**Six-axis industrial robot arm, 30 kg**

**Who and why**
- Small metalworking and packaging shops, buying from our catalogue, want one floor-mounted arm for loading, palletising and grinding.
- They have hand tools and a hoist, but no robot specialist.

**Work**
- Payload 30 kg, its centre of gravity up to 50 mm in front of the tool face and 50 mm off its axis.
- Reach 1701 mm, from the vertical axis to the wrist centre.
- Turn at the floor: at least ±140°. Wrist bend: at least ±110°. Tool turn: at least ±300°.
- Speed: at least 95°/s on the three arm axes and 260°/s on the three wrist axes.
- Repeatability: ±0.1 mm at the tool face.

**Fits**
- Floor: four M16 bolts on a 280 mm square.
- Existing tools: eight M8 and one 8 mm pin on an 80 mm circle, with a 12 mm centre.
- Our control cabinet: three-phase 380 V, 4.5 kW, through two size 16B connectors, one for power and one for signals.
- 24 user lines and two 8 mm air lines, ending on the moving arm near the tool.

**Conditions**
- IP54, 0 to 45 °C.
- Mass at most 340 kg.
- ISO 10218-1. The load must not fall when power fails.
- Position is kept with the power off, also during routine service.

**Business**
- 400 a year.
- Build cost at most €11,000. Tooling at most €80,000 in all.
- Processes and suppliers are open.

# The design

**What 30 kg does at full stretch**

I start with the lengths. The shoulder stands 220 mm forward of the vertical axis, the lower arm is 705 mm long, and the forearm runs 761 mm out with a 150 mm offset. Stretched, that gives 220 + 705 + √(761² + 150²) = 1701 mm. The tool face is 142 mm beyond the wrist centre, so the payload's centre can be 192 mm beyond it.

The payload weighs 294 N. At J2 it makes 294 × 1.673 = 492 N m. I estimate another 670 N m for the links, so J2 holds about 1.16 kN m. J3 holds about 445 N m by the same reckoning. At the wrist, 294 × 0.198 = 58 N m falls on J4 or J5, plus about 5 N m for the wrist itself, and 294 × 0.05 = 15 N m on J6.

These figures settle the drives:

| Axis | Motor | Reduction | Rated / peak, N m | Speed |
|---|---|---|---|---|
| J1 | 1.3 kW | 120.4 | 750 / 2200 | 148°/s |
| J2 | 1.8 kW | 145.6 | 1225 / 3060 | 109°/s |
| J3 | 1 kW | 121 | 465 / 1390 | 172°/s |
| J4 | 600 W | 100 | 142 / 395 | 300°/s |
| J5 | 400 W | 100 | 87 / 204 | 300°/s |
| J6 | 200 W | 80 | 36 / 96 | 375°/s |

J2 and J3 have only about 5% in hand when they hold a full load at full stretch. Their peaks leave 1900 and 945 N m for acceleration. J1 carries no weight, but it swings an estimated 200 kg m². I let the controller hold the loaded tool to 6.5 m/s² at full reach, which is 3.5 rad/s² and 0.7 kN m. It is also meant to keep the J1 and J4 bearings under their allowed moments of 2450 and 580 N m; both moments are still to be worked out, also for a stop on the brakes.

Cycloidal reducers drive J1 to J3, and strain-wave units drive the wrist, where mass costs torque. All are bought with bearings that carry the joint, so the castings seat them on pilots and flat faces. Each motor has a spring-applied brake, so the load stays up when power fails: through the gears J2's holds 20 × 145.6 = 2912 N m against 1160, J3's 968 against 445, and J4's to J6's 200, 130 and 104 against 63, 63 and 15.

**Eighteen leads through a turning base**

A J1 motor on the axis would be simplest, but it would push the harness outside into a loop that sweeps 320°. I put the motor 124 mm off the axis. Its 29-tooth pinion drives a 95-tooth gear on the input of a hollow reducer, and a fixed tube with a 48 mm lined bore takes all eighteen leads, the two air lines among them. J1 twists a loose 520 mm of harness: 160/0.52 = 308° a metre, against leads rated for 360°.

The gears cost some precision. Their play of 0.16 mm at a 95 mm radius becomes 0.16/95/36.75 × 1843 = 0.08 mm at the tool face. What the reducers, belts and bearings add must still be summed against the ±0.1 mm band.

Above the turret, one 42 mm conduit loops into the lower arm, runs inside it and loops again to the elbow. The user socket and air unions sit on a plate at the elbow. The wrist's leads part at a connector there and go on through J4's hollow centre. They must be tied in the fork at least 180/360 = 0.5 m from the connector, or J4 twists them beyond their rating; the model has no such tie yet.

**Where iron stops and aluminium starts**

The lower arm hangs on one side of the shoulder. That leaves the J2 motor on its own axis and lets the forearm fold past, but the load then twists the arm. I therefore close the waist into a box 146 mm wide and about 107 mm deep, with 13 mm walls. A plain box of that size has a section modulus near 220,000 mm³, so J2's peak makes 3,060,000/220,000 = 14 MPa. Ductile iron yields at about 250 MPa or more; fatigue at the arm's open ends, with the twist, is still to be worked out. Stiffness decides the metal: aluminium would bend about 2.4 times as far, so base, turret and lower arm are ductile iron.

From the elbow outward I turn this round. Iron weighs 2.6 times as much as aluminium, and J2 and J3 have no torque left for it. Elbow housing, forearm tube, fork and wrist body are A356-T6.

For the wrist I consider motors at the elbow with concentric shafts through J4. They would fill the bore that the cables need. Instead, the J5 and J6 motors lie in the fork, 200 and 270 mm behind the wrist centre. Those 3 kg add about 16 N m at J3. Belts run down both sides, and J6 turns the corner on a bought pair of mitre gears. The wrist hangs on the J5 reducer on one side and a 6010 bearing on the other.

**Ending each swing**

J1, J2, J3 and J5 end on steel or aluminium blocks with 8 mm polyurethane pads, and a 3 mm pad where J3 folds. J2's peak at 160 mm is 3060/0.16 = 19 kN, so the J1 and J2 blocks and the J3 buffer bear on 16 mm shear sleeves round their M8 screws. J3's end block butts on the buffer. J4 and J6 turn fully round and have controller limits only. A run-in at full speed means new pads, block and sleeves. That pushes harder than the drive: J1's 200 kg m² at 148°/s carries 667 J, or 83 kN over a pad's full 8 mm. The stops must be resized and tested for it, which may cost J1 some of its range beyond ±140°. Still to be worked out are each axis's energy with its load, the stroke that its pads need, and what blocks and castings then bear. The model that follows doesn't have these stops, nor the fork's user plate and the encoders without cells that the check below asks for, and isn't to be released without them.

**400 sets a year**

Die-casting tools for housings this large would break the €80,000 tooling budget, and milling them from solid would waste most of the metal. Sand casting needs only patterns and core boxes. It asks for draft, rounded corners and 3 mm of stock on most machined faces. Reducer pilots, bearing seats and joint faces are then milled.

Flat covers and the J4 to J6 motor plates are laser-cut. Shafts, rings and flanges are turned, and stop blocks are milled from sawn block. The same 32-tooth pulley serves five places and the same motor plate three, which saves set-ups.

For IP54 the boxes have rubber gaskets, and the grease rooms have O-rings and lip seals. In the junction box two cells keep the encoders' turn counts. Each feeds through its own diode, so one can be changed while the other holds.

**Building and servicing it**

The J1 gearing goes into the turret on the bench, and the turret goes onto the base. Then come the J2 drive, the lower arm, the elbow with its own drives, the forearm tube and the complete wrist. Each belt slides over its driven pulley's open end; on J5 and J6 a cap then closes that end. The harness is then drawn in from the elbow down, and its connector modules latch into the base plugs. The floor cover closes the base from below, so work on the harness clip from there would mean lifting the arm off its bolts, and nobody may reach under a hung arm. The base therefore has a hand hole of 110 × 52 mm in front of the clip, under a steel cover with a gasket and six M4 screws. With the neck's opening opposite, it leaves the wall about 120 of a plain ring's 250 million mm⁴. J1's allowed 2450 N m then bends these 52 mm of height by 2,450,000 × 52/(169,000 × 120,000,000) = 0.0000063 rad, which is 0.012 mm at the tool face. I accept that.

**Check against the brief**

- Payload: wrist torques met, 63 of 87 N m at J5 and 15 of 36 at J6. Long holds at full reach on J2 and J3, and the bearing moments on J1 and J4, are to be tested.
- Reach: met, 1701 mm.
- Angles: met, ±160° at the floor (the resized stops must leave ±140°), ±125° wrist bend, ±360° tool turn. With the lower arm far forward or fully back, I let the controller narrow J3 to avoid a collision.
- Speed: met by ratio and motor speed, 109°/s at the slowest arm axis and 300°/s at the slowest wrist axis. Full-reach acceleration is limited as above.
- Repeatability: to be tested.
- Floor bolts, tool face and two connectors: met, with 18 mm holes on a 280 mm square, eight M8 and an 8 mm pin hole on an 80 mm circle round a 12 mm centre, and two size 16B. Tools with an ISO 9409 face need an adapter.
- 24 user lines and two air lines: provided, but missed on place. They end at the elbow, about 0.9 m from the tool face, so the user must lay the rest along the forearm. They must go on to a plate on the fork, with slack for J4's turn and within J3's last 20 N m.
- Supply: 380 V met; 4.5 kW to be tested. The six motors add up to 5.3 kW, so they can't all give full power at once. I let the controller cap their draw at 4.5 kW, which may slow combined moves.
- Mass: met as drawn, 305 of 340 kg; the new stops and fork plate must stay within the other 35.
- IP54 and 0 to 45 °C: to be tested, above all the heat of the enclosed wrist motors.
- ISO 10218-1: missed until the stops are resized, then to be tested. Brakes hold the load on loss of power.
- Position with power off: provided by the two cells, for 2 × 2.4 Ah/0.3 mA = 16,000 h; changing one is to be tested. Missed where service unplugs an encoder's lead: this cuts its backup, and that axis must then be zeroed again. The motors need encoders that count turns without a cell, suit the cabinet's drivers and are as short as these: J4's ends 3 mm from the elbow's cover.
- Build cost and tooling: not costed; quotes must show them within €11,000 and €80,000 before release. Sand castings, bought drives and repeated small parts serve them.

design.py (build123d, millimetres) builds the pieces and their assembly, and ends with product, the parts list, where each made piece names the folder of its shop programs. Its other words: bodies: what moves as one, the first standing still; joins: how the copies of a body hold; joints: a tree, each at 0 in the pose drawn; couples: gears, screws, belts and cables; cables: drawn only; order: each copy with the way it comes from, and how far; show: about six seconds of the product at work; stands: false if it is held, hung or bolted down; mounted: what a wall, door or bench holds; yearly: how many are made in a year; spec: the ratings, loads, sizes and flows of such a product; drives: what moves each axis; tools: tool points with their payload. Part 1 of 5:

FILE: design.py
import math
from functools import cache
from types import SimpleNamespace as Sizes
from typing import NamedTuple

from build123d import *


# ---------------------------------------------------------------- Axes and pose
SHOULDER_OUT, SHOULDER_UP = 220, 472  # J1 to J2
ARM_LONG = 705  # J2 to J3
ELBOW_UP = 150  # J3 to J4
FOREARM_LONG = 761  # J3 to the wrist centre
TOOL_OUT = 142  # wrist centre to the tool face
LEAN, RISE, DROOP = 29.5, 31.5, 90  # lower arm back from upright, forearm above level, wrist down from the forearm
J1_TRAVEL, J2_TRAVEL, J3_TRAVEL, J5_TRAVEL = 160, (-165, 85), (-85, 140), 125  # J2 back from upright, J3 up from square, J5 from straight
OVERRUN = 0.7  # from the end of a range until a stop's pad touches a cast face
SHOULDER = (-SHOULDER_OUT, SHOULDER_UP)
ELBOW = (0, ARM_LONG)
BARREL = (0, ELBOW_UP)

WORLD = Location()
AT_J2 = Pos(-SHOULDER_OUT, 0, SHOULDER_UP)
AT_ARM = AT_J2 * Rot(0, LEAN, 0)
AT_ELBOW = AT_ARM * Pos(0, 0, ARM_LONG) * Rot(0, RISE - LEAN, 0)
AT_FORK = AT_ELBOW * Pos(-FOREARM_LONG, 0, ELBOW_UP)
AT_WRIST = AT_FORK * Rot(0, -DROOP, 0)

# ---------------------------------------------------------------- Shop sizes
STOCK = 3  # machining allowance on castings
DRAFT = 1.5
PLAY = 0.04  # off a spigot's diameter
TIGHT = 0.012  # off a housing's bore for a pressed ring, K6
SNUG = 0.015  # on a shaft for a pressed ring, m5
KEY_PLAY, KEY_ROOM = 0.1, 0.3  # beside and over a key in its hub
GASKET_SHEET, GASKET, SHIM = 1.5, 1.3, 0.5  # a gasket free and squeezed
O_CORD, O_DEEP, O_WIDE = 2, 1.5, 2.8  # an O-ring and its groove
PITCH = {3: 0.5, 4: 0.7, 5: 0.8, 6: 1, 8: 1.25, 10: 1.5, 12: 1.75}
TAP_DRILL = {3: 2.5, 4: 3.3, 5: 4.2, 6: 5, 8: 6.8, 10: 8.5, 12: 10.2}
CLEAR = {3: 3.4, 4: 4.5, 5: 5.5, 6: 6.6, 8: 9, 10: 11, 12: 13.5}
HEAD = {3: 5.5, 4: 7, 5: 8.5, 6: 10, 8: 13, 10: 16, 12: 18}
KEY_FLATS = {3: 2.5, 4: 3, 5: 4, 6: 5, 8: 6, 10: 8, 12: 10}
WAYS = {"+X": (1, 0, 0), "-X": (-1, 0, 0), "+Y": (0, 1, 0), "-Y": (0, -1, 0), "+Z": (0, 0, 1), "-Z": (0, 0, -1)}
CENTRE = (0, 0)


def polar(r, angle, about=CENTRE):
    return (about[0] + r * math.cos(math.radians(angle)), about[1] + r * math.sin(math.radians(angle)))


def ring(pcd, count, start=0, about=CENTRE):
    return [polar(pcd / 2, start + 360 * k / count, about) for k in range(count)]


def corners(wide, high, about=CENTRE, r=0):
    """A rectangle's corners, rounded by r (chamfered, if negative)."""
    return [(about[0] + i * wide / 2, about[1] + j * high / 2, *([r] if r else [])) for i, j in ((-1, -1), (1, -1), (1, 1), (-1, 1))]


def pair(apart, about=CENTRE, angle=0):
    return ring(apart, 2, angle, about)


# Machined features. way: the side that the tool comes from; at: the level of the face on that axis;
# a spot is the other two coordinates.
class Top(NamedTuple):
    """An open face."""
    name: str
    way: str
    at: float
    wide: float
    high: float
    spot: tuple = CENTRE
    stock: float = STOCK


class Pocket(NamedTuple):
    """A flat floor between walls."""
    name: str
    way: str
    at: float
    wide: float
    high: float
    spot: tuple = CENTRE
    stock: float = STOCK
    r: float = 11


class Bore(NamedTuple):
    """A round seat; lead is the chamfer at its mouth, and marks it as a fit."""
    name: str
    way: str
    at: float
    d: float
    deep: float
    spot: tuple = CENTRE
    cored: float = 0
    lead: float = 0
    fit: bool = False  # a fit whose mouth is too narrow for a chamfer


class Slot(NamedTuple):
    """A straight cut as wide as its cutter."""
    name: str
    way: str
    at: float
    start: tuple
    end: tuple
    wide: float
    stock: float


class Spigot(NamedTuple):
    """A round register that stands on a face."""
    name: str
    way: str
    at: float
    d: float
    high: float
    outer: float
    lead: float = 0.5


class Holes(NamedTuple):
    """Drilled holes; with thread, d is the screw's size and deep the thread's length."""
    name: str
    way: str
    at: float
    spots: list
    d: float
    deep: float
    thread: float = 0
    through: bool = False
    sink: tuple = ()
    ream: bool = False
    passage: float = 0  # drilled on to this depth
    jig: bool = False  # too deep in the piece for the mill's chuck
    turn: float = 0  # of a diamond pin in it

    @property
    def drill(self):
        return self.d if not self.thread else TAP_DRILL[self.d] if self.thread == PITCH.get(self.d) else self.d - self.thread

    @property
    def drilled(self):
        return self.passage or self.deep + (1 if self.through else 3 * self.thread + self.ream)


def tapped(name, way, at, spots, size, deep, **more):
    return Holes(name, way, at, spots, size, deep, PITCH[size], **more)


def passing(name, way, at, spots, size, deep, **more):
    return Holes(name, way, at, spots, CLEAR[size], deep, through=True, **more)


def grease_hole(way, at, spot, deep, **more):
    """M10 x 1 with a spot face, for a DIN 908 plug."""
    return Holes("grease plug", way, at + int(way[0] + "1") * SPOT_FACE, [spot], 10, SPOT_FACE + 10, 1, sink=(16, SPOT_FACE), passage=SPOT_FACE + deep + 1, **more)


def doweled(way, at, spot, dowel, **more):
    """A blind H7 hole for half of a clocking dowel."""
    return Holes("dowel", way, at, [spot], dowel[0], dowel[1] / 2 + 0.5, ream=True, **more)


def zero_mark(axis, way, at, start, end, deep):
    """One of two slots that take one gauge key when the axis stands at its zero."""
    return Slot(f"{axis} zero mark", way, at, start, end, ZERO_KEY, deep)


def stop_holes(name, way, at, spots, **more):
    return tapped(name, way, at, spots, 8, 20, sink=(SHEAR_SLEEVE.d, SHEAR_SLEEVE.seat), **more)


SPOT_FACE, ZERO_KEY = 5, 6
BIG_DOWEL, FOREARM_DOWEL, SMALL_DOWEL = (8, 20), (6, 16), (4, 12)
PIN_FIT = (0.022, -0.01)  # on a diamond pin's shank, r6, and on its head, g6
SHEAR_SLEEVE = Sizes(d=16, bore=10.5, long=14, seat=7.5)  # round each M8 of a stop, 85 kN in shear

# ---------------------------------------------------------------- Bought drives
# Servo motors. Lengths run back from the flange; sockets are (station, diameter, height from the axis).
FRAME_130 = dict(flange=130, plate=12, body=118, spigot=110, pilot=5, pcd=145, screw=8, shaft=22, out=57, collar=8, key=6, end=6, rotor=68, cap=86)
FRAME_100 = dict(flange=100, plate=10, body=100, spigot=95, pilot=3, pcd=115, screw=8, shaft=19, out=45, collar=5, key=6, end=6, rotor=52, cap=76)
FRAME_60 = dict(flange=60, plate=7, body=60, spigot=50, pilot=3, pcd=70, screw=5, shaft=14, out=30, collar=4, key=5, end=5, rotor=30, cap=0)
J1_MOTOR = Sizes(**FRAME_130, stator=122, brake=158, long=206, sockets=[(98, 22, 86), (186, 22, 68)])
J2_MOTOR = Sizes(**FRAME_130, stator=238, brake=272, long=320, sockets=[(208, 22, 92), (254, 22, 86), (296, 22, 78)])
J3_MOTOR = Sizes(**FRAME_100, stator=118, brake=152, long=181, sockets=[(96, 22, 78), (134, 22, 72), (167, 22, 62)])
J4_MOTOR = Sizes(**FRAME_60, stator=76, brake=104, long=130, sockets=[])
J5_MOTOR = Sizes(**FRAME_60, stator=54, brake=80, long=106, sockets=[])
J6_MOTOR = Sizes(**FRAME_60, stator=40, brake=66, long=92, sockets=[])
# A small motor's power and encoder plugs lie tail out on a flat of its cap, and pass the fork's window with it
FLAT_PLUG = Sizes(long=21, wide=12, high=13, tail=(33, 0, 7), nose=(9, 7, (10.5, 0)), deep=4, screws=[(3, 0), (18, 0)], station=8, flat=14)

# Reducers, as levels along their axes: the case's back, its flange, its front, and the output face
J1_CASE_PIN = 172
RV100C = Sizes(d=250.5, spigot=199, pilot=150, bore=73, face=176, front=182, head=200, seat=222, back=240, top=246, o_ring=84, ratio=36.75,
               case_holes=ring(233, 14, -21), case_screw=10, out_holes=ring(116, 9), out_screw=12, case_pin=polar(116.5, J1_CASE_PIN), out_pin=(-58, 0))
RV125N = Sizes(d=221, spigot=186, pilot=160, back=18, seat=46, head=72, front=90, face=96, sleeve=42, pinion=28, end=80, o_ring=96, ratio=145.61,
               case_holes=ring(203, 16, 11.25), case_screw=10, out_holes=ring(124, 12, 15), out_screw=12, case_pin=(101.5, 0), out_pin=(62, 0))
RV60N = Sizes(d=183, spigot=150, pilot=124, back=26, seat=52, head=72, front=90, face=96, sleeve=35, pinion=22, end=57, o_ring=72, ratio=121,
              case_holes=ring(166, 12, 15), case_screw=8, out_holes=ring(96, 12, 15), out_screw=10, case_pin=(83, 0), out_pin=(48, 0))
SHG32 = Sizes(d=142, spigot=118, pilot=104, hollow=36, shaft=48, end=42, back=86, seat=112, head=124, front=134, face=140, ratio=80,
              case_holes=ring(132, 12, 15), out_holes=ring(86, 12, 15), pulley_holes=ring(42, 6), case_pin=(66, 0), out_pin=(43, 0))
SHG25 = Sizes(d=110, spigot=88, pilot=70, face=34, front=47, seat=58, head=66, bearings=(42, 60.5), o_ring=58, ratio=100,
              case_holes=ring(100, 10, 18), out_holes=ring(48, 12, 15), case_pin=(50, 0), out_pin=(14, 0))
CSG20 = Sizes(d=93, spigot=72, nose=64, back=76, seat=84, head=92, front=112, face=116, hub=48, pilot=14, o_ring=18, groove=79, ratio=80,
              case_holes=ring(82, 8, 22.5), out_holes=ring(35, 8, 22.5), case_pin=(41, 0), out_pin=(17.5, 0))

# ---------------------------------------------------------------- Stops
# Steel sectors with bonded polyurethane pads, whose faces are radial like those of the lugs that they meet.
# A drive's peak torque only squeezes a pad; after a run-in at full speed pad, block and sleeves are renewed.
# These stops must still be resized and tested for such a run-in before the arm is released
PAD = Sizes(wide=28, high=20, thick=8, fold=3)
STOP = Sizes(inner=145, outer=175, half=10.7, high=22, sunk=9.5)
STOP_R = (STOP.inner + STOP.outer) / 2
STOP_SCREWS = pair(22, (STOP_R, 0), 90)

# ---------------------------------------------------------------- Base
BASE = Sizes(top=170, boss=180, ceiling=150, foot=22, bolt_square=280, box_face=198, box_up=71, box_wide=200, box_high=130,
             stop_out=178, stop_low=150)
J1_LUG = 180 - J1_TRAVEL - OVERRUN - STOP.half  # half of its angle
J1_ZERO = (-163, 0)  # a pin through the lug finds a hole in the turret's flange
BASE_CONE = [(0, -STOCK), (171, -STOCK), (170, 14), (134, BASE.top, 6), (86, BASE.top, 4), (84, BASE.boss + STOCK), (0, BASE.boss + STOCK)]
BASE_ROOM = [(0, -STOCK), (145, -STOCK), (144, 22, 20), (116, BASE.ceiling - STOCK, 14),
             (27, BASE.ceiling - STOCK), (26, BASE.boss + STOCK), (0, BASE.boss + STOCK)]
FOOT = [(140, -54), (192, -53, 6), (219, -33, 4), (219, 33, 4), (192, 53, 6), (140, 54)]
FOOT_TOP = [(150, -STOCK), (240, -STOCK), (240, BASE.foot), (167.5, BASE.foot, 10), (162.5, 42), (150, 42)]
FOOT_PINS = [polar(196, 45 + 90 * k + side * 8.5) for k in range(4) for side in (-1, 1)]
NECK = Sizes(wide=164, high=104, at=(0, 76), flange=14, wall=11)
BOX = Sizes(deep=46, wall=7, plate=5, lug=18, plugs=100)
BOX_AT = (0, BASE.box_up)
BOX_SCREWS = [(y, BASE.box_up + z) for y in (-91, 0, 91) for z in (-57, 57)]
BOX_OWN_SCREWS, BOX_FOOT = [(-45, BASE.box_up + 52), (45, BASE.box_up - 52)], 5  # they keep the box on while its plate is off
BOX_BACK = BASE.box_face + 2 * GASKET + BOX.deep
PLUG = Sizes(wide=43, long=113, cut=(35, 86), holes=(32, 103), housing=29, hood=76)  # heavy connector, size 16B
# The leads end in crimp modules, which pass the J1 tube, the conduit and the J3 gland's hole, and latch from behind in the housing's frame
MODULE = Sizes(wide=26, thick=14.5, pitch=14.7, count=4, back=16, nose=24, front=28, frame=(8, 18), play=0.4, arm=1.2, barb=0.7, leads=14)
MODULE_ROWS = [(k - (MODULE.count - 1) / 2) * MODULE.pitch for k in range(MODULE.count)]
PLUG_EARTH = 37  # from the plug's middle to the earth terminal at each end of its frame
PLUG_SPOTS = pair(BOX.plugs, BOX_AT)
PLUG_SCREWS = [c for spot in PLUG_SPOTS for c in corners(*PLUG.holes, spot)]
AIR_UNION = Sizes(thread=16, pitch=1, flats=19, long=20, tube=8, inside=14)  # bulkhead push-in union for 8 mm tube, M16 x 1
BOX_AIR = pair(166, BOX_AT)
BOARD = Sizes(wide=48, high=40, thick=1.6, holes=(41, 33), stand=8, up=97, cell_plugs=18, plug_row=12, line_pins=(1, -1.5))
CELL = Sizes(d=14.3, long=50.3, low=24, clamp_holes=46, clamp_wide=16, sheet=1)
CELL_AT = (0, 47)
TUBE = Sizes(d=60, bore=54, flange=90, thick=5, top=297, holes=ring(78, 4, -10))
LINER = Sizes(d=TUBE.bore - 0.4, bore=48, rim=59, thick=2, low=BASE.ceiling - TUBE.thick - 3)
# The harness in the tube, each lead's diameter and place: the user's lines and air, J3 to J6, J1 and J2, and the lower arm's earth
LEADS = [7, 8, 8, 6, 5, 7, 6, 6, 6, 6, 6, 6, 9, 6, 10, 5, 6, 3.5]
THICKEST_FIRST = sorted(range(len(LEADS)), key=lambda k: -LEADS[k])
TUBE_SLOTS = [([CENTRE] + ring(21, 6) + ring(38, 11, 15))[THICKEST_FIRST.index(k)] for k in range(len(LEADS))]
CONDUIT_SLOTS = ring(11, 3, 90) + ring(28, 9)
INSERT = Sizes(seat=60, low=301, lip=66, thick=3, squeeze=2.5)  # in the turret's boss, where it closes the tube
CLIP = Sizes(bore=44, thick=3, wide=20, out=34, seat=88)
CLIP_SCREW = (-114, 0)
FLOOR_COVER = Sizes(d=318, sheet=2, seat=7, bore=288, holes=ring(304, 8, 22.5))
# The way to the harness clip with the arm on its bolts; the screws are placed from its middle
HAND_HOLE = Sizes(face=172, at=(0, 54), wide=134, high=78, window=(110, 52), sheet=2, screws=corners(122, 65) + pair(65, angle=90))
J1_INLET = Sizes(spot=(21, 158), at=132.5, riser=(28, 21))  # grease rises round the tube and through the reducer
LUG = Sizes(d=10, thick=1, out=8, barrel=5.5, high=13)
BASE_EARTH_ANGLE = -20
BASE_EARTH = polar(54, BASE_EARTH_ANGLE)
BASE_CUTS = [
    Top("sole", "-Z", 0, 380, 380),
    Bore("floor cover's seat", "-Z", 0, FLOOR_COVER.d + 2, FLOOR_COVER.seat, cored=FLOOR_COVER.bore),
    tapped("floor cover", "-Z", FLOOR_COVER.seat, FLOOR_COVER.holes, 4, 9),
    Bore("harness clip's seat", "-Z", CLIP.seat - STOCK, 30, STOCK, CLIP_SCREW),
    tapped("harness clip", "-Z", CLIP.seat, [CLIP_SCREW], 6, 12),
    Top("hand hole's face", "-X", -HAND_HOLE.face, HAND_HOLE.wide + 4, HAND_HOLE.high + 4, HAND_HOLE.at),
    tapped("hand hole cover", "-X", -HAND_HOLE.face, [(y, z + HAND_HOLE.at[1]) for y, z in HAND_HOLE.screws], 4, 9),
    Bore("seat of the reducer's screws", "-Z", BASE.ceiling - STOCK, 146, STOCK, cored=50),
    Bore("O-ring seat", "-Z", BASE.ceiling, TUBE.d + 2 * O_WIDE, O_DEEP, cored=50),
    tapped("cable tube and earth", "-Z", BASE.ceiling, [*TUBE.holes, BASE_EARTH], 5, 10),
    Top("top of the boss", "+Z", BASE.boss, 170, 170),
    Bore("reducer's register", "+Z", BASE.boss, RV100C.pilot, BASE.boss - RV100C.face, cored=50, lead=0.8),
    Bore("cable tube", "+Z", RV100C.face, TUBE.d, RV100C.face - BASE.ceiling, cored=50, lead=0.5),
    passing("reducer's screws", "+Z", RV100C.face, RV100C.out_holes, 12, RV100C.face - BASE.ceiling + STOCK),
    doweled("+Z", RV100C.face, RV100C.out_pin, BIG_DOWEL),
    Holes("grease riser", "+Z", RV100C.face, [J1_INLET.riser], 6, RV100C.face - J1_INLET.spot[1] + 3),
    Holes("J1 zero pin", "+Z", BASE.boss, [J1_ZERO], 8, BASE.boss - BASE.stop_low, through=True, ream=True),
    Holes("M16 floor bolts", "+Z", BASE.foot, corners(BASE.bolt_square, BASE.bolt_square), 18, BASE.foot, through=True),
    Holes("floor pins", "+Z", BASE.foot, FOOT_PINS, 10, BASE.foot, through=True),
    Top("junction box face", "+X", BASE.box_face, BASE.box_wide + 4, BASE.box_high + 4, BOX_AT),
    tapped("junction box", "+X", BASE.box_face, BOX_SCREWS + BOX_OWN_SCREWS, 5, 9),
    grease_hole("+X", J1_INLET.at, J1_INLET.spot, 14),
    Holes("grease passage", "+X", J1_INLET.at - 12, [J1_INLET.spot], 9, J1_INLET.at - 12 - J1_INLET.riser[0], jig=True),
]

# ---------------------------------------------------------------- Turret
TURRET = Sizes(low=184, flange=204, roof=292, ceiling=278, boss=313, pad=306, pad_thick=15, near=-47, far=74, web=44, drum_end=97,
               floor=-2, motor_face=-5, wall_back=14, eye_seat=541, bracket_seat=295)
# The J1 gears' flanks are ground after hardening; the shop's wheel does only their bores and seats
J1_GEARS = Sizes(module=2, wheel=95, pinion=29, backlash=0.16, low=252, high=270, bearing=273, end_float=0.5, angle=-34)
J1_CENTRES = J1_GEARS.module * (J1_GEARS.wheel + J1_GEARS.pinion) / 2
J1_MOTOR_AT = polar(J1_CENTRES, J1_GEARS.angle)
BEARING_6817, BEARING_6010, BEARING_6002, BEARING_6804 = (85, 110, 13), (50, 80, 16), (15, 32, 9), (20, 32, 7)
GEAR_RACE = BEARING_6817[1] + PLAY / 2  # H7: both outer rings slide in, and the gear floats between their shoulders
GEAR_HOLES = ring(104, 6)
TUBE_SEAL, J2_SEAL, J3_SEAL, J6_SEAL = (TUBE.d, 75, 8), (RV125N.sleeve, 62, 8), (RV60N.sleeve, 52, 7), (CSG20.hub, 62, 8)
TURRET_BODY = [(0, TURRET.low - STOCK), (175, TURRET.low - STOCK), (174.5, TURRET.flange, 5), (146, TURRET.flange, 6), (143, TURRET.roof, 9),
               (68, TURRET.roof, 4), (64, TURRET.boss, 4), (0, TURRET.boss)]
TURRET_ROOM = [(0, TURRET.low - STOCK), (124.5, TURRET.low - STOCK), (124, RV100C.seat - STOCK), (96.5, RV100C.seat - STOCK), (96.5, 243), (104, 243, 3),
               (104, TURRET.ceiling, 5), (68, TURRET.ceiling), (66, J1_GEARS.bearing), (52, J1_GEARS.bearing), (52, 283), (32, 283),
               (32, INSERT.low), (27, INSERT.low), (27, TURRET.boss + STOCK), (0, TURRET.boss + STOCK)]
PINION_ROOM = [(0, 237), (18, 237, 3), (18, 246), (36, 246), (36, TURRET.pad + STOCK), (0, TURRET.pad + STOCK)]
PINION_HOUSE = 45
# The drum tapers, so that the fork's far ear passes over it when J3 folds; the near ear passes beside it
DRUM = [(0, TURRET.near), (135.5, TURRET.near, 9), (134, -10), (124, TURRET.drum_end, 4), (0, TURRET.drum_end)]
DRUM_RECESS = [(0, TURRET.near - 1), (126, TURRET.near - 1), (121.5, TURRET.near + 4, 6), (118, TURRET.floor, 8), (86, TURRET.floor),
               (85, TURRET.motor_face - STOCK), (0, TURRET.motor_face - STOCK)]
DRUM_ROOM = [(0, TURRET.motor_face - STOCK), (25, TURRET.motor_face - STOCK), (25, TURRET.wall_back), (97, TURRET.wall_back, 3), (97, 22), (90, 22),
             (90, RV125N.seat + STOCK), (110, RV125N.seat + STOCK), (110.5, TURRET.drum_end), (0, TURRET.drum_end)]
PEDESTAL = [(-318, 404), (-302, 363, 70), (-120, TURRET.flange), (-72, TURRET.flange), (-72, 400, 60), (-90, 480), SHOULDER]
PEDESTAL_POCKET = [(-186, 322, 12), (-160, 300, 14), (-88, 304, 12), (-88, 392, 8), (-135, 350, 90)]
REAR_WEB = [(-137, 563), (-62, 505), (42, 356, 60), (46, TURRET.roof - 5), (-100, TURRET.roof - 5)]
NEAR_WEB = [(-116, 552), (-78, 484, 80), (21, 384, 50), (33, TURRET.roof - 5), (-80, TURRET.roof - 5), (-80, 400), (-96, 480)]
NEAR_WINDOW = Sizes(d=50, at=(-22, 364), web=12)  # way for the J1 and J2 leads
CONDUIT = Sizes(d=42, way=(-12, 350), window=60, window_at=(-12, 362), ring_at=172)
EYE_AT = (-49, 59)
NEAR_PADS = Sizes(apart=184, wide=29, high=72, up=231, out=-168, holes=38)
FAR_PADS = Sizes(apart=224, wide=28, up=199, out=147)
DRUM_PAD = Sizes(out=-142, at=(29, SHOULDER_UP + 18), wide=30, high=98, holes=62)
DRUM_LUG = Sizes(angle=82, out=146, wide=28, low=58, high=78)
DRUM_HOLES = [(-243, 602), (-276, 593)]  # x and level of two tapped holes on its top
J2_LUG = Sizes(half=14, face=81)
J2_STOPS = [90 - end + side * (J2_LUG.half + OVERRUN + STOP.half) for end, side in zip(J2_TRAVEL, (1, -1))]  # angles from the rear, about the shoulder
J2_STOP_SEAT, J2_STOP_BOSS = 76, 58
J2_STOP_SCREWS = [s for a in J2_STOPS for s in pair(math.dist(*STOP_SCREWS), polar(STOP_R, a, SHOULDER), a + 90)]
BRACKET = Sizes(sheet=5, wide=76, round=22, toe=102, holes=pair(44, (CONDUIT.way[0], 117)))
GLAND = Sizes(flange=56, thick=5, holes=44, bore=40, insert=10, d=52, long=28)
TURRET_PLUGS = {"-Y": (-16, 268), "+Y": (0, 240)}  # old grease leaves by the upper one
DRUM_PLUG = polar(96, 90, SHOULDER)
TURRET_CUTS = [
    Top("underside", "-Z", TURRET.low, 356, 356),
    Bore("room for the J1 case", "-Z", TURRET.low, 255, RV100C.seat - TURRET.low, cored=190),
    Bore("J1 case", "-Z", RV100C.seat, RV100C.spigot, 22, cored=190, lead=1),
    Bore("centre gear's bearing", "-Z", J1_GEARS.bearing, GEAR_RACE, BEARING_6817[2] + J1_GEARS.end_float, cored=60, lead=0.5),
    Bore("clear of the inner ring", "-Z", J1_GEARS.bearing + BEARING_6817[2] + J1_GEARS.end_float, 102, 1, cored=60),
    Bore("tube's seal", "-Z", J1_GEARS.bearing + BEARING_6817[2] + 1.5, TUBE_SEAL[1], TUBE_SEAL[2], cored=60, lead=0.8),
    Bore("harness insert", "-Z", INSERT.low, INSERT.seat, TURRET.boss - INSERT.low + 1, cored=50),
    tapped("J1 case", "-Z", RV100C.seat, RV100C.case_holes, 10, 15.5),
    doweled("-Z", RV100C.seat, RV100C.case_pin, BIG_DOWEL, turn=-J1_CASE_PIN),
    Holes("J1 zero pin", "-Z", TURRET.low, [J1_ZERO], 8, 10, ream=True),
    stop_holes("J1 stop", "-Z", TURRET.low, STOP_SCREWS, through=True),
    Pocket("J1 motor's pad", "+Z", TURRET.pad, 134, 134, J1_MOTOR_AT, TURRET.boss - TURRET.pad),
    Bore("J1 motor", "+Z", TURRET.pad, J1_MOTOR.spigot, 6, J1_MOTOR_AT, cored=70, lead=0.8),
    tapped("J1 motor", "+Z", TURRET.pad, ring(J1_MOTOR.pcd, 4, 45, J1_MOTOR_AT), 8, 12),
    Pocket("bracket's seat", "+Z", TURRET.bracket_seat, 104, 56, (CONDUIT.way[0], 124)),
    tapped("conduit bracket", "+Z", TURRET.bracket_seat, BRACKET.holes, 8, 14),
    Top("lifting eye's seat", "+Z", TURRET.eye_seat, 36, 36, EYE_AT),
    tapped("lifting eye", "+Z", TURRET.eye_seat, [EYE_AT], 12, 24),
    *[tapped("drum's top", "+Z", level, [(x, 35)], 8, 15, sink=(16, 7), passage=18) for x, level in DRUM_HOLES],
    Bore("room for the J2 case", "+Y", TURRET.drum_end, 227, TURRET.drum_end - RV125N.seat, SHOULDER, cored=176),
    Bore("J2 case", "+Y", RV125N.seat, RV125N.spigot, 25, SHOULDER, cored=176, lead=1),
    tapped("J2 case", "+Y", RV125N.seat, [(u + SHOULDER[0], v + SHOULDER[1]) for u, v in RV125N.case_holes], 10, 16.5),
    doweled("+Y", RV125N.seat, polar(RV125N.case_pin[0], 0, SHOULDER), BIG_DOWEL),
    *[Bore("J2 stop's seat", "+Y", J2_STOP_SEAT + STOCK, J2_STOP_BOSS + 2, STOCK, polar(STOP_R, a, SHOULDER)) for a in J2_STOPS],
    stop_holes("J2 stops", "+Y", J2_STOP_SEAT, J2_STOP_SCREWS),
    zero_mark("J2", "+Y", DRUM_LUG.high - 5, *(polar(r, DRUM_LUG.angle, SHOULDER) for r in (DRUM_LUG.out + 5, 133)), 5),
    tapped("far transport pads", "+Y", FAR_PADS.out, pair(FAR_PADS.apart, (0, FAR_PADS.up)), 10, 15),
    Bore("J2 motor's face", "-Y", TURRET.motor_face - STOCK, 176, STOCK, SHOULDER, cored=48),
    Bore("J2 motor", "-Y", TURRET.motor_face, J2_MOTOR.spigot, 6, SHOULDER, cored=48, lead=0.8),
    Bore("J2 input's seal", "-Y", TURRET.motor_face + 6, J2_SEAL[1], J2_SEAL[2] + 2, SHOULDER, cored=48, lead=0.8),
    tapped("J2 motor", "-Y", TURRET.motor_face, ring(J2_MOTOR.pcd, 4, 45, SHOULDER), 8, 12),
    grease_hole("-Y", TURRET.floor + 1, DRUM_PLUG, 17),
    *[grease_hole(way, int(way[0] + "1") * 141, spot, 43) for way, spot in TURRET_PLUGS.items()],
    tapped("near transport pads", "-Y", NEAR_PADS.out, corners(NEAR_PADS.apart, NEAR_PADS.holes, (0, NEAR_PADS.up)), 12, 20),
    tapped("scale's pad", "-X", DRUM_PAD.out - SHOULDER_OUT, pair(DRUM_PAD.holes, DRUM_PAD.at, 90), 5, 8),
]

# ---------------------------------------------------------------- Lower arm (z along it, from J2)
ARM = Sizes(root=128, tip=87, face=102, boss=92, floor=124, crown=212, wall=13, seat=100, edge=6)
ARM_FLANK = [(104, 96), (87, 175), (77, 255), (73, 350), (73, 440), (76, 530), (82, 620)]  # half width, station
ARM_ROOF = [(-136, 156, 124), (0, 171, 120), (100, 189, 86), (200, 203, 60), (300, 209, 52), (400, 209, 51), (500, 203, 53), (600, 186, 66),
            (705, 159, 82), (800, 138, 84)]  # station, height, half width of the flat
ARM_MOUTHS = [(CENTRE, 112, (0, 156), 24), (ELBOW, 72, (0, 581), 23)]  # hub, its radius, the tip, its radius
ARM_PADS = Sizes(stations=(212, 508), wide=84, high=28, holes=58, top=208)
SADDLE = Sizes(stations=(100, 632), sheet=1.5, wide=18, holes=68, long=84, seat=138, grip=0.5)  # the conduit passes over the hub screws
EL_LUG = (69, 138.5)  # the elbow's stop lug stands between these angles; the J3 stop sweeps the rest
# front and rear are the pads' faces. The front pad is thin and touches early, as the fork would meet the drum a degree later
J3_STOP = Sizes(inner=111, outer=139, front=EL_LUG[1] - J3_TRAVEL[0] + 0.1, middle=272, rear=360 + EL_LUG[0] - J3_TRAVEL[1] - 0.3, boss=(240, 286),
                screws=[246, 264], block_screws=[(118, 279), (132, 279)], sunk=11.5)
J3_STOP_R = (J3_STOP.inner + J3_STOP.outer) / 2
ARM_EARTH = Sizes(at=(-26, 130), seat=118, d=22)
J3_BUFFER_TURN = (J3_STOP.front + J3_STOP.middle) / 2 - 90  # the buffer is drawn about its own middle
J3_BUFFER_SCREWS = [polar(J3_STOP_R, a - J3_BUFFER_TURN) for a in J3_STOP.screws]
J3_BLOCK_SCREWS = [polar(r, a) for r, a in J3_STOP.block_screws]
ARM_CUTS = [
    Top("J2 hub", "-Y", ARM.boss, 204, 204),
    Bore("J2 carrier", "-Y", ARM.boss, RV125N.pilot, RV125N.face - ARM.boss, lead=0.8),
    Top("J3 hub", "-Y", ARM.boss, 160, 150, ELBOW),
    Bore("J3 carrier", "-Y", ARM.boss, RV60N.pilot, RV60N.face - ARM.boss, ELBOW, lead=0.8),
    Pocket("J3 stop's seat", "-Y", ARM.seat, 150, 66, (-20, ARM_LONG - 116)),
    stop_holes("J3 buffer", "-Y", ARM.seat, [polar(J3_STOP_R, a, ELBOW) for a in J3_STOP.screws]),
    tapped("J3 stop block", "-Y", ARM.seat, [(u, v + ARM_LONG) for u, v in J3_BLOCK_SCREWS], 6, 11),
    doweled("-Y", RV125N.face, RV125N.out_pin, BIG_DOWEL),
    doweled("-Y", RV60N.face, polar(RV60N.out_pin[0], 0, ELBOW), BIG_DOWEL),
    zero_mark("J2", "-Y", J2_LUG.face + 5, *(polar(r, DRUM_LUG.angle) for r in (STOP.outer + 5, STOP.inner - 5)), 5),
    zero_mark("J3", "-Y", ARM.face + 6, *(polar(r, 90, ELBOW) for r in (ARM.tip + 5, ARM.tip - 6)), 6),
    Bore("seat of the J2 screws", "+Y", ARM.floor + STOCK, 156, STOCK),
    Bore("seat of the J3 screws", "+Y", ARM.floor + STOCK, 120, STOCK, ELBOW),
    passing("J2 carrier", "+Y", ARM.floor, RV125N.out_holes, 12, ARM.floor - RV125N.face),
    passing("J3 carrier", "+Y", ARM.floor, [(u, v + ARM_LONG) for u, v in RV60N.out_holes], 10, ARM.floor - RV60N.face),
    *[grease_hole("+Y", ARM.floor - 1, hub, ARM.floor - RV125N.face - 1) for hub in (CENTRE, ELBOW)],
    *[Pocket("saddle's seat", "+Y", SADDLE.seat, 90, 26, (0, z)) for z in SADDLE.stations],
    tapped("conduit saddles", "+Y", SADDLE.seat, [s for z in SADDLE.stations for s in pair(SADDLE.holes, (0, z))], 6, 8),
    Bore("earth lug's seat", "+Y", ARM_EARTH.seat + STOCK, ARM_EARTH.d + 4, STOCK, ARM_EARTH.at),
    tapped("earth", "+Y", ARM_EARTH.seat, [ARM_EARTH.at], 5, 8.5),
    *[Top("outer pad", "+Y", ARM_PADS.top, ARM_PADS.wide + 4, ARM_PADS.high + 4, (0, z)) for z in ARM_PADS.stations],
    tapped("outer pads", "+Y", ARM_PADS.top, [s for z in ARM_PADS.stations for s in pair(ARM_PADS.holes, (0, z))], 6, 8),
]

# ---------------------------------------------------------------- Belts
PULLEY = Sizes(teeth=32, d=49.8, boss=1, hub=24, flange=56, rim=1.5, long=16, cap=3, spacer=11)
GROOVE = Sizes(bottom=1.6, tip=0.5, deep=2.2)  # radii and depth of the HTD 5M form
J4_PULLEY = Sizes(teeth=40, d=62.5, flange=69, hub=54, long=21, pilot=3)
BELT = Sizes(wide=12, thick=1.7, j4=84.8, j5=200, j6=270)  # centres for belts of 350, 560 and 700
MOTOR_PLATE = Sizes(long=104, wide=62, thick=6, slots=(36, 86), travel=5, draw=68)
TENSIONER = Sizes(long=17, wide=18, high=10, gap=5, side=45, holes=[(-4, 4), (4, 4)], screw=(-4.5, 4), screw_long=30)

# ---------------------------------------------------------------- Elbow (from J3; the forearm leaves along -x)
EL = Sizes(r=92, front=-146, back=124, box_front=-66, recess=-56, top=287, top_half=77, wall=9, disc=110, near=-24, far=58, plate_seat=-26,
           relief=143, relief_at=74, side=92, ledge=-14, room_floor=91, room_front=-49, cover=5, lug=98)
EL_WEB = [(-107, -24), (-131, 89), (-131, 115), (113, 115), (109.5, 0)]
EL_WEB_POCKET = [(-105, 69, 4), (-70, 69, 4), (-91, -12, 2)]
EL_GUSSET = [(EL.recess + 2, EL.top - 8), (EL.box_front, EL.top - 8), (-132, 239), (EL.recess + 2, 230)]
EL_POSTS = Sizes(wide=15, high=47)
EL_PADS = Sizes(stations=(-28, 106), wide=22, long=80, top=EL.top + 6, holes=56)
SIDE = Sizes(at=(9, 229), wide=114, high=98, window=(84, 80), plate=5, conduit=(20, 212), socket=(30, 255), air=[(3, 255), (-21, 255)])
SIDE_SCREWS = corners(102, 86, SIDE.at)
J3_PLATE = Sizes(wide=122, thick=12, spigot=84, pilot=6, holes=corners(106, 106), jacks=pair(2 * 66, angle=125))
J3_FACE = EL.plate_seat - J3_PLATE.thick
J4_MOTOR_AT = (0, ELBOW_UP + BELT.j4)
J4_FACE = EL.ledge + MOTOR_PLATE.thick
J4_PLATE_SCREWS = corners(MOTOR_PLATE.slots[1], MOTOR_PLATE.slots[0], J4_MOTOR_AT)
COVER_SCREWS = [(side * y, z) for side in (-1, 1) for y, z in ((45, 282.5), (80, 221), (87.5, 150), (50, 78))]
J4_DRAW_SCREWS, J4_DRAW_SUNK = pair(MOTOR_PLATE.draw, (J4_FACE - MOTOR_PLATE.thick / 2, 0), 90), 3.5  # they lift the motor plate to tension the belt
J3_GLAND = Sizes(at=(-16, 114), thread=32, flats=36, long=16, inside=10, slots=ring(13, 3, 30))  # split, and its hole passes the J3 plugs
WRIST_LINK = Sizes(wide=34, high=24, half=24, at=54, foot=4, drop=33, holes=pair(20, (0, -26)))  # the wrist's leads part here
LINK_SEAT = WRIST_LINK.at - WRIST_LINK.half
LINK_BOSS = Sizes(wide=36, long=16, top=ELBOW_UP - 18)
LINK_SCREWS = [(y, z + ELBOW_UP) for y, z in WRIST_LINK.holes]
ELBOW_PLUG = (0, 8)
ELBOW_CUTS = [
    Top("front face", "-X", EL.front, 2 * EL.r + 4, 2 * EL.r + 4, BARREL),
    Bore("room for the J4 case", "-X", EL.front, 145, -EL.front - SHG32.seat, BARREL, cored=110),
    Bore("J4 case", "-X", -SHG32.seat, SHG32.spigot, 25, BARREL, cored=110, lead=0.8),
    tapped("J4 case", "-X", -SHG32.seat, [(u, v + ELBOW_UP) for u, v in SHG32.case_holes], 5, 15),
    doweled("-X", -SHG32.seat, polar(SHG32.case_pin[0], 0, BARREL), SMALL_DOWEL),
    zero_mark("J4", "-X", EL.front + 5, *(polar(r, 90, BARREL) for r in (EL.r + 5, EL.r - 3)), 5),
    Top("rear face", "+X", EL.back, 2 * EL.r + 4, 236, (0, 173)),
    tapped("rear cover", "+X", EL.back, COVER_SCREWS, 4, 8),
    *[Pocket("J4 motor plate's seat", "+X", EL.ledge, 20, EL_POSTS.high + 2, spot, r=10) for spot in pair(MOTOR_PLATE.slots[1], J4_MOTOR_AT)],
    tapped("J4 motor plate", "+X", EL.ledge, J4_PLATE_SCREWS, 5, 10, jig=True),
    Pocket("wrist connector's seat", "+X", LINK_SEAT, LINK_BOSS.wide + 20, 30, (0, LINK_BOSS.top - 3), r=10),
    tapped("wrist connector", "+X", LINK_SEAT, LINK_SCREWS, 4, 10, jig=True),
    Bore("room for the J3 case", "+Y", EL.r, 186, EL.r - RV60N.seat, cored=140),
    Bore("J3 case", "+Y", RV60N.seat, RV60N.spigot, 27, cored=140, lead=1),
    tapped("J3 case", "+Y", RV60N.seat, RV60N.case_holes, 8, 17),
    doweled("+Y", RV60N.seat, RV60N.case_pin, BIG_DOWEL),
    *[Slot("stop lug's face", "+Y", EL.relief_at + 1, *(polar(6, a + 90 * side, polar(r, a)) for r in (J3_STOP.inner - 12, outer)), 12, EL.lug - EL.relief_at)
      for a, side, outer in zip(EL_LUG, (-1, 1), (J3_STOP.outer, EL.relief + 5))],
    zero_mark("J3", "+Y", EL.lug - 5, (0, J3_STOP.inner - 12), (0, EL.relief + 7), 5),
    Top("side pad", "+Y", EL.side, SIDE.wide + 4, SIDE.high + 4, SIDE.at),
    tapped("user plate", "+Y", EL.side, SIDE_SCREWS, 4, 8),
    Pocket("J3 plate's seat", "-Y", EL.plate_seat, 127, 127, stock=26),
    Bore("O-ring seat", "-Y", EL.plate_seat, J3_PLATE.spigot + 2 * O_WIDE, O_DEEP, cored=76),
    Bore("J3 plate", "-Y", EL.plate_seat + O_DEEP, J3_PLATE.spigot, 19.5, cored=76, lead=0.5),
    tapped("J3 plate", "-Y", EL.plate_seat, J3_PLATE.holes, 6, 12),
    grease_hole("-Z", -EL.disc + 2, ELBOW_PLUG, 39),
    *[Top("top pad", "+Z", EL_PADS.top, EL_PADS.wide + 4, EL_PADS.long + 4, (x, 0)) for x in EL_PADS.stations],
    tapped("top pads", "+Z", EL_PADS.top, [s for x in EL_PADS.stations for s in pair(EL_PADS.holes, (x, 0), 90)], 6, 7),
    passing("J4 draw screws", "+Z", EL.top, J4_DRAW_SCREWS, 3, EL.wall, sink=(6, J4_DRAW_SUNK)),
]
J3_PLATE_CUTS = [
    Bore("motor's register", "+Z", J3_PLATE.thick, J3_MOTOR.spigot, 4, lead=0.5),
    Bore("input's seal", "+Z", J3_PLATE.thick - 4, J3_SEAL[1], J3_SEAL[2] + 2, lead=0.8),
    Bore("way for the input gear", "+Z", -1, 40, J3_PLATE.pilot),
    tapped("motor", "+Z", J3_PLATE.thick, ring(J3_MOTOR.pcd, 4, 45), 8, J3_PLATE.thick + J3_PLATE.pilot, through=True),
    tapped("jacking holes", "+Z", J3_PLATE.thick, J3_PLATE.jacks, 5, J3_PLATE.thick + J3_PLATE.pilot, through=True),
    passing("to the elbow", "+Z", J3_PLATE.thick, J3_PLATE.holes, 6, J3_PLATE.thick + J3_PLATE.pilot),
    Spigot("register", "-Z", 0, J3_PLATE.spigot - PLAY, J3_PLATE.pilot, 184),
]

# ---------------------------------------------------------------- J4 flange and forearm tube (z along the forearm, from J3)
J4_FLANGE = Sizes(d=176, boss=116, back=136, disc=148, face=160, register=104, floor=156, holes=ring(143, 16, 11.25), pin=(71.5, 0))
SLEEVE = Sizes(d=32, bore=25, flange=56, thick=4, end=14, holes=ring(45, 3, 30), limiter=6)
FT = Sizes(rear=171, neck=365, face=377, spigot=96, pilot=4, play=0.1, wide=132, round=30, r=(60, 53), wall=10, rib=(84, 65), rib_thick=10,
           skin=2, pin=(57, 0))  # skin: stock on the flanges' backs, in which the screws' seats are cut
FT_SCREWS = corners(114, 74) + corners(74, 114)
J4_FLANGE_TURNED = [(SLEEVE.d / 2 + 0.1, SHG32.face), (SHG32.pilot / 2, SHG32.face), (SHG32.pilot / 2, J4_FLANGE.back, -0.5), (J4_FLANGE.boss / 2, J4_FLANGE.back, -0.5),
                    (J4_FLANGE.boss / 2, J4_FLANGE.disc), (J4_FLANGE.d / 2, J4_FLANGE.disc, -1), (J4_FLANGE.d / 2, J4_FLANGE.face, -1),
                    (J4_FLANGE.register / 2, J4_FLANGE.face, -0.5), (J4_FLANGE.register / 2, J4_FLANGE.floor), (SLEEVE.d / 2 + 0.1, J4_FLANGE.floor, -0.5)]
J4_FLANGE_CUTS = [
    passing("to the reducer", "+Z", J4_FLANGE.floor, SHG32.out_holes, 6, J4_FLANGE.floor - SHG32.face, sink=(11, 6.5)),
    tapped("forearm tube", "+Z", J4_FLANGE.face, J4_FLANGE.holes, 6, J4_FLANGE.face - J4_FLANGE.disc, through=True),
    tapped("cable sleeve", "+Z", J4_FLANGE.floor, SLEEVE.holes, 4, 8),
    doweled("+Z", J4_FLANGE.face, J4_FLANGE.pin, FOREARM_DOWEL),
    zero_mark("J4", "+Z", J4_FLANGE.disc - 0.5, (0, -J4_FLANGE.d / 2 - 5), (0, 1 - J4_FLANGE.d / 2), J4_FLANGE.face - J4_FLANGE.disc + 0.5),
    doweled("-Z", SHG32.face, SHG32.out_pin, SMALL_DOWEL),
]
SLEEVE_TURNED = [(SLEEVE.bore / 2, SLEEVE.end, -1), (SLEEVE.d / 2, SLEEVE.end, -0.5), (SLEEVE.d / 2, J4_FLANGE.floor), (SLEEVE.flange / 2, J4_FLANGE.floor),
                 (SLEEVE.flange / 2, J4_FLANGE.floor + SLEEVE.thick, -0.5), (SLEEVE.bore / 2, J4_FLANGE.floor + SLEEVE.thick, -2)]
SLEEVE_CUTS = [Holes("to the flange", "+Z", J4_FLANGE.floor + SLEEVE.thick, SLEEVE.holes, SLEEVE.limiter, SLEEVE.thick, through=True)]


def screw_seat(spot, level, side):
    """A flat for an M6 head on a flange's back, which looks toward side; it is cut from the nearest of four ways round the tube."""
    k = abs(spot[1]) > abs(spot[0])
    sign, across = math.copysign(1, spot[k]), spot[1 - k]
    return Slot("screw's seat", "-+"[sign > 0] + "XY"[k], spot[k] - sign * 5.5, *pair(HEAD[6] + 0.6, (across, level + 3 * side)), 6, 30)


FT_CUTS = [
    Top("rear end", "-Z", J4_FLANGE.floor + 0.5, 116, 116),
    Spigot("rear register", "-Z", J4_FLANGE.face, J4_FLANGE.register - FT.play, 3.5, 182),
    passing("to the J4 flange", "-Z", J4_FLANGE.face, J4_FLANGE.holes, 6, FT.rear + FT.skin - J4_FLANGE.face),
    Top("front end", "+Z", FT.face + FT.pilot, 108, 108),
    Spigot("front register", "+Z", FT.face, FT.spigot - PLAY, FT.pilot, 168),
    passing("to the fork", "+Z", FT.face, FT_SCREWS, 6, FT.face - FT.neck + FT.skin),
    doweled("-Z", J4_FLANGE.face, J4_FLANGE.pin, FOREARM_DOWEL),
    doweled("+Z", FT.face, FT.pin, FOREARM_DOWEL),
    *[screw_seat(spot, FT.rear, 1) for spot in J4_FLANGE.holes],
    *[screw_seat(spot, FT.neck, -1) for spot in FT_SCREWS],
]

# ---------------------------------------------------------------- Fork and covers (from the wrist centre; the elbow lies toward +x)
FORK = Sizes(r=71.5, long=282, half=78, gap=48, slot=108, bay=59, web=55, room=45, back=FOREARM_LONG - FT.face, motor_face=53, window=(150, 70))
FORK_AT = (FORK.long / 2, 0)
FORK_SLOT = [(-90, -90), (FORK.slot + 34, -90), (FORK.slot, -56, 12), (FORK.slot, 56, 12), (FORK.slot + 34, 90), (-90, 90)]
FORK_ROOM = [(FORK.slot + 8, -52, 8), (FORK.slot + 21, -65, 8), (300, -65, 40), (FORK.back - 17, -50, 10), (FORK.back - 17, 50, 10), (300, 65, 40),
             (FORK.slot + 21, 65, 8), (FORK.slot + 8, 52, 8)]
FORK_PADS = Sizes(stations=(160, 258), wide=22, long=62, top=78, holes=40)
COVER = Sizes(r=71, high=17, edge=9, roof=4, seat=7, notch=8)
COVER_HOLES = [(FORK_AT[0] + x, z) for x in (-112, 0, 112) for z in (-65, 65)] + pair(FORK.long + 130, FORK_AT)
WRIST_MOTORS = {"+Y": BELT.j5, "-Y": BELT.j6}
# Two tension blocks push each motor plate squarely, the second turned round
TENSIONERS = [(way, (x - MOTOR_PLATE.wide / 2 - TENSIONER.gap - TENSIONER.long / 2, side * TENSIONER.side)) for way, x in WRIST_MOTORS.items() for side in (-1, 1)]
# The support bearing comes off in its carrier, on two jacking screws
CARRIER = Sizes(low=50, bearing=52, thick=5, lip=74, holes=ring(100, 4, 45), jacks=pair(100))
J5_STOP = Sizes(angle=180 - J5_TRAVEL - OVERRUN, station=75, holes=pair(22), sunk=11, boss=132)  # angle and station: of the wrist's nose where it meets a pad
FORK_CUTS = [
    Top("rear face", "+X", FORK.back, FT.wide + 6, FT.wide + 6),
    Bore("tube's register", "+X", FORK.back, FT.spigot, FT.pilot + 1, cored=76, lead=0.5),
    tapped("forearm tube", "+X", FORK.back, FT_SCREWS, 6, 14.5),
    *[cut for way, x in WRIST_MOTORS.items() for side in [int(way[0] + "1")] for cut in (
        Top("cover's face", way, side * FORK.half, FORK.long + 2 * FORK.r + 4, 2 * FORK.r + 4, FORK_AT),
        Pocket("motor plate's seat", way, side * FORK.motor_face, 182, 112, (216, 0), r=9),
        tapped("cover", way, side * FORK.half, COVER_HOLES, 4, 9.5),
        tapped("motor plate", way, side * FORK.motor_face, corners(*MOTOR_PLATE.slots, (x, 0)), 5, 8, through=True),
        tapped("tension blocks", way, side * FORK.motor_face, [(x + u, z + math.copysign(v, z)) for w, (x, z) in TENSIONERS if w == way for u, v in TENSIONER.holes],
               4, 8, through=True))],
    *[cut for name, way, side, holes in (("J5 case", "+Y", 1, SHG25.case_holes), ("bearing carrier", "-Y", -1, CARRIER.holes)) for cut in (
        Bore(f"{name}'s seat", way, side * (SHG25.seat + STOCK), 114, STOCK, cored=80),
        Bore(name, way, side * SHG25.seat, SHG25.spigot, SHG25.seat - FORK.gap + 1, cored=80, lead=0.5),
        tapped(name, way, side * SHG25.seat, holes, 5, SHG25.seat - FORK.gap, through=True))],
    doweled("+Y", SHG25.seat, SHG25.case_pin, SMALL_DOWEL),
    doweled("+X", FORK.back, (FT.pin[0], 0), FOREARM_DOWEL),
    tapped("J5 stop", "-X", FORK.slot, [(0, z) for z, _ in J5_STOP.holes], 6, 16.5, jig=True),
    zero_mark("J5", "+Z", FORK.r - 3, (0, FORK.gap - 5), (0, FORK.gap + 6), 5),
    *[Top("top pad", "+Z", FORK_PADS.top, FORK_PADS.wide + 6, FORK_PADS.long + 4, (x, 0)) for x in FORK_PADS.stations],
    tapped("top pads", "+Z", FORK_PADS.top, [s for x in FORK_PADS.stations for s in pair(FORK_PADS.holes, (x, 0), 90)], 5, 7),
]


def cover_notch(x, z):
    """A screw's seat, open toward the cover's edge."""
    u, v = (0, math.copysign(COVER.notch, z)) if abs(z) > 1 else (math.copysign(COVER.notch, x), 0)
    return Pocket("screw's notch", "+Z", COVER.seat, COVER.notch + abs(u), COVER.notch + abs(v), (x + u / 2, z + v / 2), COVER.high - COVER.seat, COVER.notch / 2)


COVER_CUTS = [
    Top("joint face", "-Z", 0, FORK.long + 2 * FORK.r + 4, 2 * FORK.r + 4, FORK_AT, stock=2),
    *[cover_notch(*spot) for spot in COVER_HOLES],
    passing("to the fork", "+Z", COVER.seat, COVER_HOLES, 4, COVER.seat),
]

# ---------------------------------------------------------------- Wrist (from its centre; the tool lies toward -x)
WRIST = Sizes(r=57, cheek=51, half=45, belt=29, block=62, nose=46, room=60, floor=24, trunnion=38.5, housing=60.5)
# The mitre gears run at 10 m/s and are bought with ground Zerol teeth, which are drawn straight
MITRE = Sizes(module=2, teeth=20, face=8, root=0.7, backlash=0.1, bore=12, key=4, hub=34, front=16, back=37, washer=(18, 2))
BEVEL = Sizes(mouth=30, bearing=39, far=59, seat=68, end=83, collar=20)
CARTRIDGE = Sizes(trunnion_flange=82, trunnion_top=45, shoulder=51, trunnion_holes=ring(73, 6), body=46, waist=28, groove=34, flange=66, holes=ring(56, 4, 45))
CROSS_SEAL = (BEVEL.collar, CARTRIDGE.waist, 6)

NOSE = Sizes(flange=101, neck=[(73, 110), (71.5, 119), (70, 127)], web=113, seal=118, spare=ring(82, 8))  # neck: diameters, each up to a level
TOOL = Sizes(d=100, thick=13, centre=12, pcd=80)  # the maker's own face: eight M8, an 8 H7 pin and a blind 12 H7 centre; ISO 9409 tools go on by an adapter
WRIST_PLUG = (-8, 0)
WRIST_CUTS = [
    Top("reducer side", "+Y", WRIST.half, 2 * WRIST.cheek + 4, 2 * WRIST.cheek + 4),
    Bore("J5 output", "+Y", WRIST.half, SHG25.pilot, WRIST.half - SHG25.face, lead=0.5),
    Top("trunnion side", "-Y", -WRIST.half, 2 * WRIST.cheek + 4, 2 * WRIST.cheek + 4),
    Bore("trunnion's flange", "-Y", -WRIST.half, CARTRIDGE.trunnion_flange + 1, WRIST.half - WRIST.trunnion, cored=50),
    Bore("gear room", "-Y", -WRIST.trunnion, WRIST.room, WRIST.trunnion + WRIST.floor, cored=50, lead=0.8),
    tapped("trunnion", "-Y", -WRIST.trunnion, CARTRIDGE.trunnion_holes, 4, 8),
    passing("to the J5 output", "-Y", WRIST.floor, SHG25.out_holes, 5, SHG25.face - WRIST.floor, sink=(9, 5)),
    Top("nose", "-X", -CSG20.seat, 2 * WRIST.nose + 4, 2 * WRIST.nose + 4),
    Bore("J6 case", "-X", -CSG20.seat, CSG20.spigot, CSG20.seat - WRIST.housing, cored=38, lead=0.5),
    Bore("bearing housing", "-X", -WRIST.housing, CARTRIDGE.body, 42, cored=38, lead=0.5),
    tapped("J6 case", "-X", -CSG20.seat, CSG20.case_holes, 5, 15),
    tapped("bearing housing", "-X", -WRIST.housing, CARTRIDGE.holes, 4, 8),
    doweled("+Y", SHG25.face, SHG25.out_pin, SMALL_DOWEL),
    doweled("-X", -CSG20.seat, CSG20.case_pin, SMALL_DOWEL),
    zero_mark("J5", "+Z", WRIST.cheek - 4, (0, WRIST.half + 5), (0, WRIST.half - 7), 5),
    zero_mark("J6", "+Z", WRIST.nose - 2.5, (-CSG20.seat - 5, 0), (9 - CSG20.seat, 0), 3),
    *[grease_hole(way, side * (WRIST.r - 3), WRIST_PLUG, 28) for way, side in (("+Z", 1), ("-Z", -1))],
]

# ---------------------------------------------------------------- Small machined pieces
BOX_CUTS = [
    Top("face to the base", "-Z", 0, BASE.box_wide + 4, BASE.box_high + 4, BOX_AT, stock=2),
    Top("face to the plate", "+Z", BOX.deep, BASE.box_wide + 4, BASE.box_high + 4, BOX_AT, stock=2),
    passing("to the base", "+Z", BOX.deep, BOX_SCREWS, 5, BOX.deep),
    passing("its own screws", "+Z", BOX_FOOT + 1.5, BOX_OWN_SCREWS, 5, BOX_FOOT + 1.5, sink=(9.5, 1.5)),
]
TUBE_TURNED = [(TUBE.bore / 2, BASE.ceiling - TUBE.thick, -2), (TUBE.flange / 2, BASE.ceiling - TUBE.thick, -0.5), (TUBE.flange / 2, BASE.ceiling, -0.5),
               ((TUBE.d - PLAY) / 2, BASE.ceiling), ((TUBE.d - PLAY) / 2, TUBE.top, -1), (TUBE.bore / 2, TUBE.top, -1)]
TUBE_CUTS = [passing("to the base", "-Z", BASE.ceiling - TUBE.thick, TUBE.holes, 5, TUBE.thick)]
LINER_TURNED = [(LINER.bore / 2, LINER.low, -2), (LINER.d / 2, LINER.low, -0.5), (LINER.d / 2, TUBE.top), (LINER.rim / 2, TUBE.top), (LINER.rim / 2, TUBE.top + LINER.thick, -0.5),
                (LINER.bore / 2, TUBE.top + LINER.thick, -1.5)]
GEAR_BORE, GEAR_SEAT, GEAR_TOP = 76, BEARING_6817[0] + SNUG, J1_GEARS.bearing + BEARING_6817[2]
WHEEL_R, PINION_R = (J1_GEARS.module * (teeth / 2 + 1) for teeth in (J1_GEARS.wheel, J1_GEARS.pinion))
WHEEL_TURNED = [(GEAR_BORE / 2, J1_GEARS.low, -0.5), (WHEEL_R, J1_GEARS.low, -0.5), (WHEEL_R, J1_GEARS.high, -0.5), (45.5, J1_GEARS.high), (45.5, J1_GEARS.bearing),
                (GEAR_SEAT / 2, J1_GEARS.bearing), (GEAR_SEAT / 2, GEAR_TOP, -0.8), (GEAR_BORE / 2, GEAR_TOP, -0.5)]
WHEEL_CUTS = [passing("to the reducer's input", "+Z", J1_GEARS.high, GEAR_HOLES, 5, J1_GEARS.high - J1_GEARS.low, sink=(10, 7))]
PINION = Sizes(end=TURRET.pad - J1_MOTOR.out - 1, teeth_top=J1_GEARS.high + 2, top=TURRET.pad - J1_MOTOR.collar, hub=38, washer=(30, 3))
PINION_TURNED = [(J1_MOTOR.shaft / 2, PINION.end, -0.5), (PINION_R, PINION.end, -0.5), (PINION_R, PINION.teeth_top, -0.5), (PINION.hub / 2, PINION.teeth_top),
                 (PINION.hub / 2, PINION.top, -1), (J1_MOTOR.shaft / 2, PINION.top, -0.5)]
STOP_CUTS, J3_BUFFER_CUTS = ([passing("fixing", "+Z", STOP.high, spots, 8, STOP.high, sink=(14, STOP.sunk)),
                              *(Bore("shear sleeve", "-Z", 0, SHEAR_SLEEVE.d, SHEAR_SLEEVE.seat, spot, lead=0.5) for spot in spots)] for spots in (STOP_SCREWS, J3_BUFFER_SCREWS))
J3_BLOCK_CUTS = [passing("fixing", "+Z", STOP.high, J3_BLOCK_SCREWS, 6, STOP.high, sink=(11, J3_STOP.sunk))]
J5_PAD_ENDS = [polar(WRIST.nose + PAD.thick, J5_STOP.angle - 90, polar(J5_STOP.station + side * (PAD.high / 2 + 1), J5_STOP.angle)) for side in (1, -1)]
J5_STOP_HALF = [(FORK.slot, J5_PAD_ENDS[0][1]), *J5_PAD_ENDS]
J5_STOP_OUTLINE = J5_STOP_HALF + [(x, -z) for x, z in reversed(J5_STOP_HALF)]
J5_STOP_FRONT = J5_PAD_ENDS[1][0]
J5_STOP_CUTS = [passing("fixing", "-X", J5_STOP_FRONT, [(z, PAD.wide / 2) for z, _ in J5_STOP.holes], 6, FORK.slot - J5_STOP_FRONT, sink=(11, J5_STOP.sunk))]
TENSIONER_CUTS = [passing("fixing", "+Z", TENSIONER.high, TENSIONER.holes, 4, TENSIONER.high),
                  tapped("tension screw", "-X", -TENSIONER.long / 2, [TENSIONER.screw], 4, TENSIONER.long, through=True)]
WRIST_SHAFT, WRIST_KEY = FRAME_60["shaft"], FRAME_60["key"]
TEETH_FROM = PULLEY.boss + PULLEY.rim
BELT_FROM = (TEETH_FROM + PULLEY.long - BELT.wide) / 2
PULLEY_TURNED = [(WRIST_SHAFT / 2, 0, -0.5), (BEVEL.collar / 2 + 1, 0), (BEVEL.collar / 2 + 1, PULLEY.boss), (PULLEY.flange / 2, PULLEY.boss), (PULLEY.flange / 2, TEETH_FROM),
                 (PULLEY.d / 2, TEETH_FROM), (PULLEY.d / 2, PULLEY.long), (WRIST_SHAFT / 2, PULLEY.long, -0.5)]
J4_TEETH_FROM = J4_PULLEY.pilot + 3
J4_PULLEY_TURNED = [(SHG32.hollow / 2, J4_PULLEY.pilot), (SHG32.shaft / 2, J4_PULLEY.pilot), (SHG32.shaft / 2, 0, -0.5), (J4_PULLEY.hub / 2, 0),
                    (J4_PULLEY.hub / 2, J4_TEETH_FROM - PULLEY.rim), (J4_PULLEY.flange / 2, J4_TEETH_FROM - PULLEY.rim), (J4_PULLEY.flange / 2, J4_TEETH_FROM),
                    (J4_PULLEY.d / 2, J4_TEETH_FROM), (J4_PULLEY.d / 2, J4_PULLEY.long), (SHG32.hollow / 2, J4_PULLEY.long)]
J4_PULLEY_CUTS = [passing("to the hollow shaft", "+Z", J4_PULLEY.long, SHG32.pulley_holes, 3, J4_PULLEY.long - J4_PULLEY.pilot)]
PULLEY_SPACER_TURNED = [(WRIST_SHAFT / 2 + 0.1, 0), (PULLEY.hub / 2, 0, -0.3), (PULLEY.hub / 2, PULLEY.spacer, -0.3), (WRIST_SHAFT / 2 + 0.1, PULLEY.spacer)]
NEAR_RACE = BEVEL.bearing + BEARING_6002[2]
SPACER_BORE = BEARING_6002[0] + PLAY / 2  # a close slide on the shaft, which centres the track of the lip seal
BEARING_SPACER_TURNED = [(SPACER_BORE / 2, NEAR_RACE, -0.5), (BEVEL.collar / 2, NEAR_RACE, -0.3), (BEVEL.collar / 2, BEVEL.far, -0.3), (SPACER_BORE / 2, BEVEL.far, -0.5)]
MITRE_R = MITRE.module * MITRE.teeth / 2
MITRE_CONE = MITRE_R * 2 ** 0.5
MITRE_TIP = (MITRE_R + MITRE.module / 2 ** 0.5, MITRE_R - MITRE.module / 2 ** 0.5)
MITRE_TOE = tuple(v * (1 - MITRE.face / MITRE_CONE) for v in MITRE_TIP)
MITRE_BLANK = [(MITRE.bore / 2, MITRE.front), (sum(MITRE_TOE) - MITRE.front, MITRE.front), MITRE_TOE, MITRE_TIP, (MITRE.hub / 2, 2 * MITRE_R - MITRE.hub / 2),
               (MITRE.hub / 2, MITRE.back, -0.5), (MITRE.bore / 2, MITRE.back, -0.5)]
BEVEL_NOSE = MITRE.front + 0.5
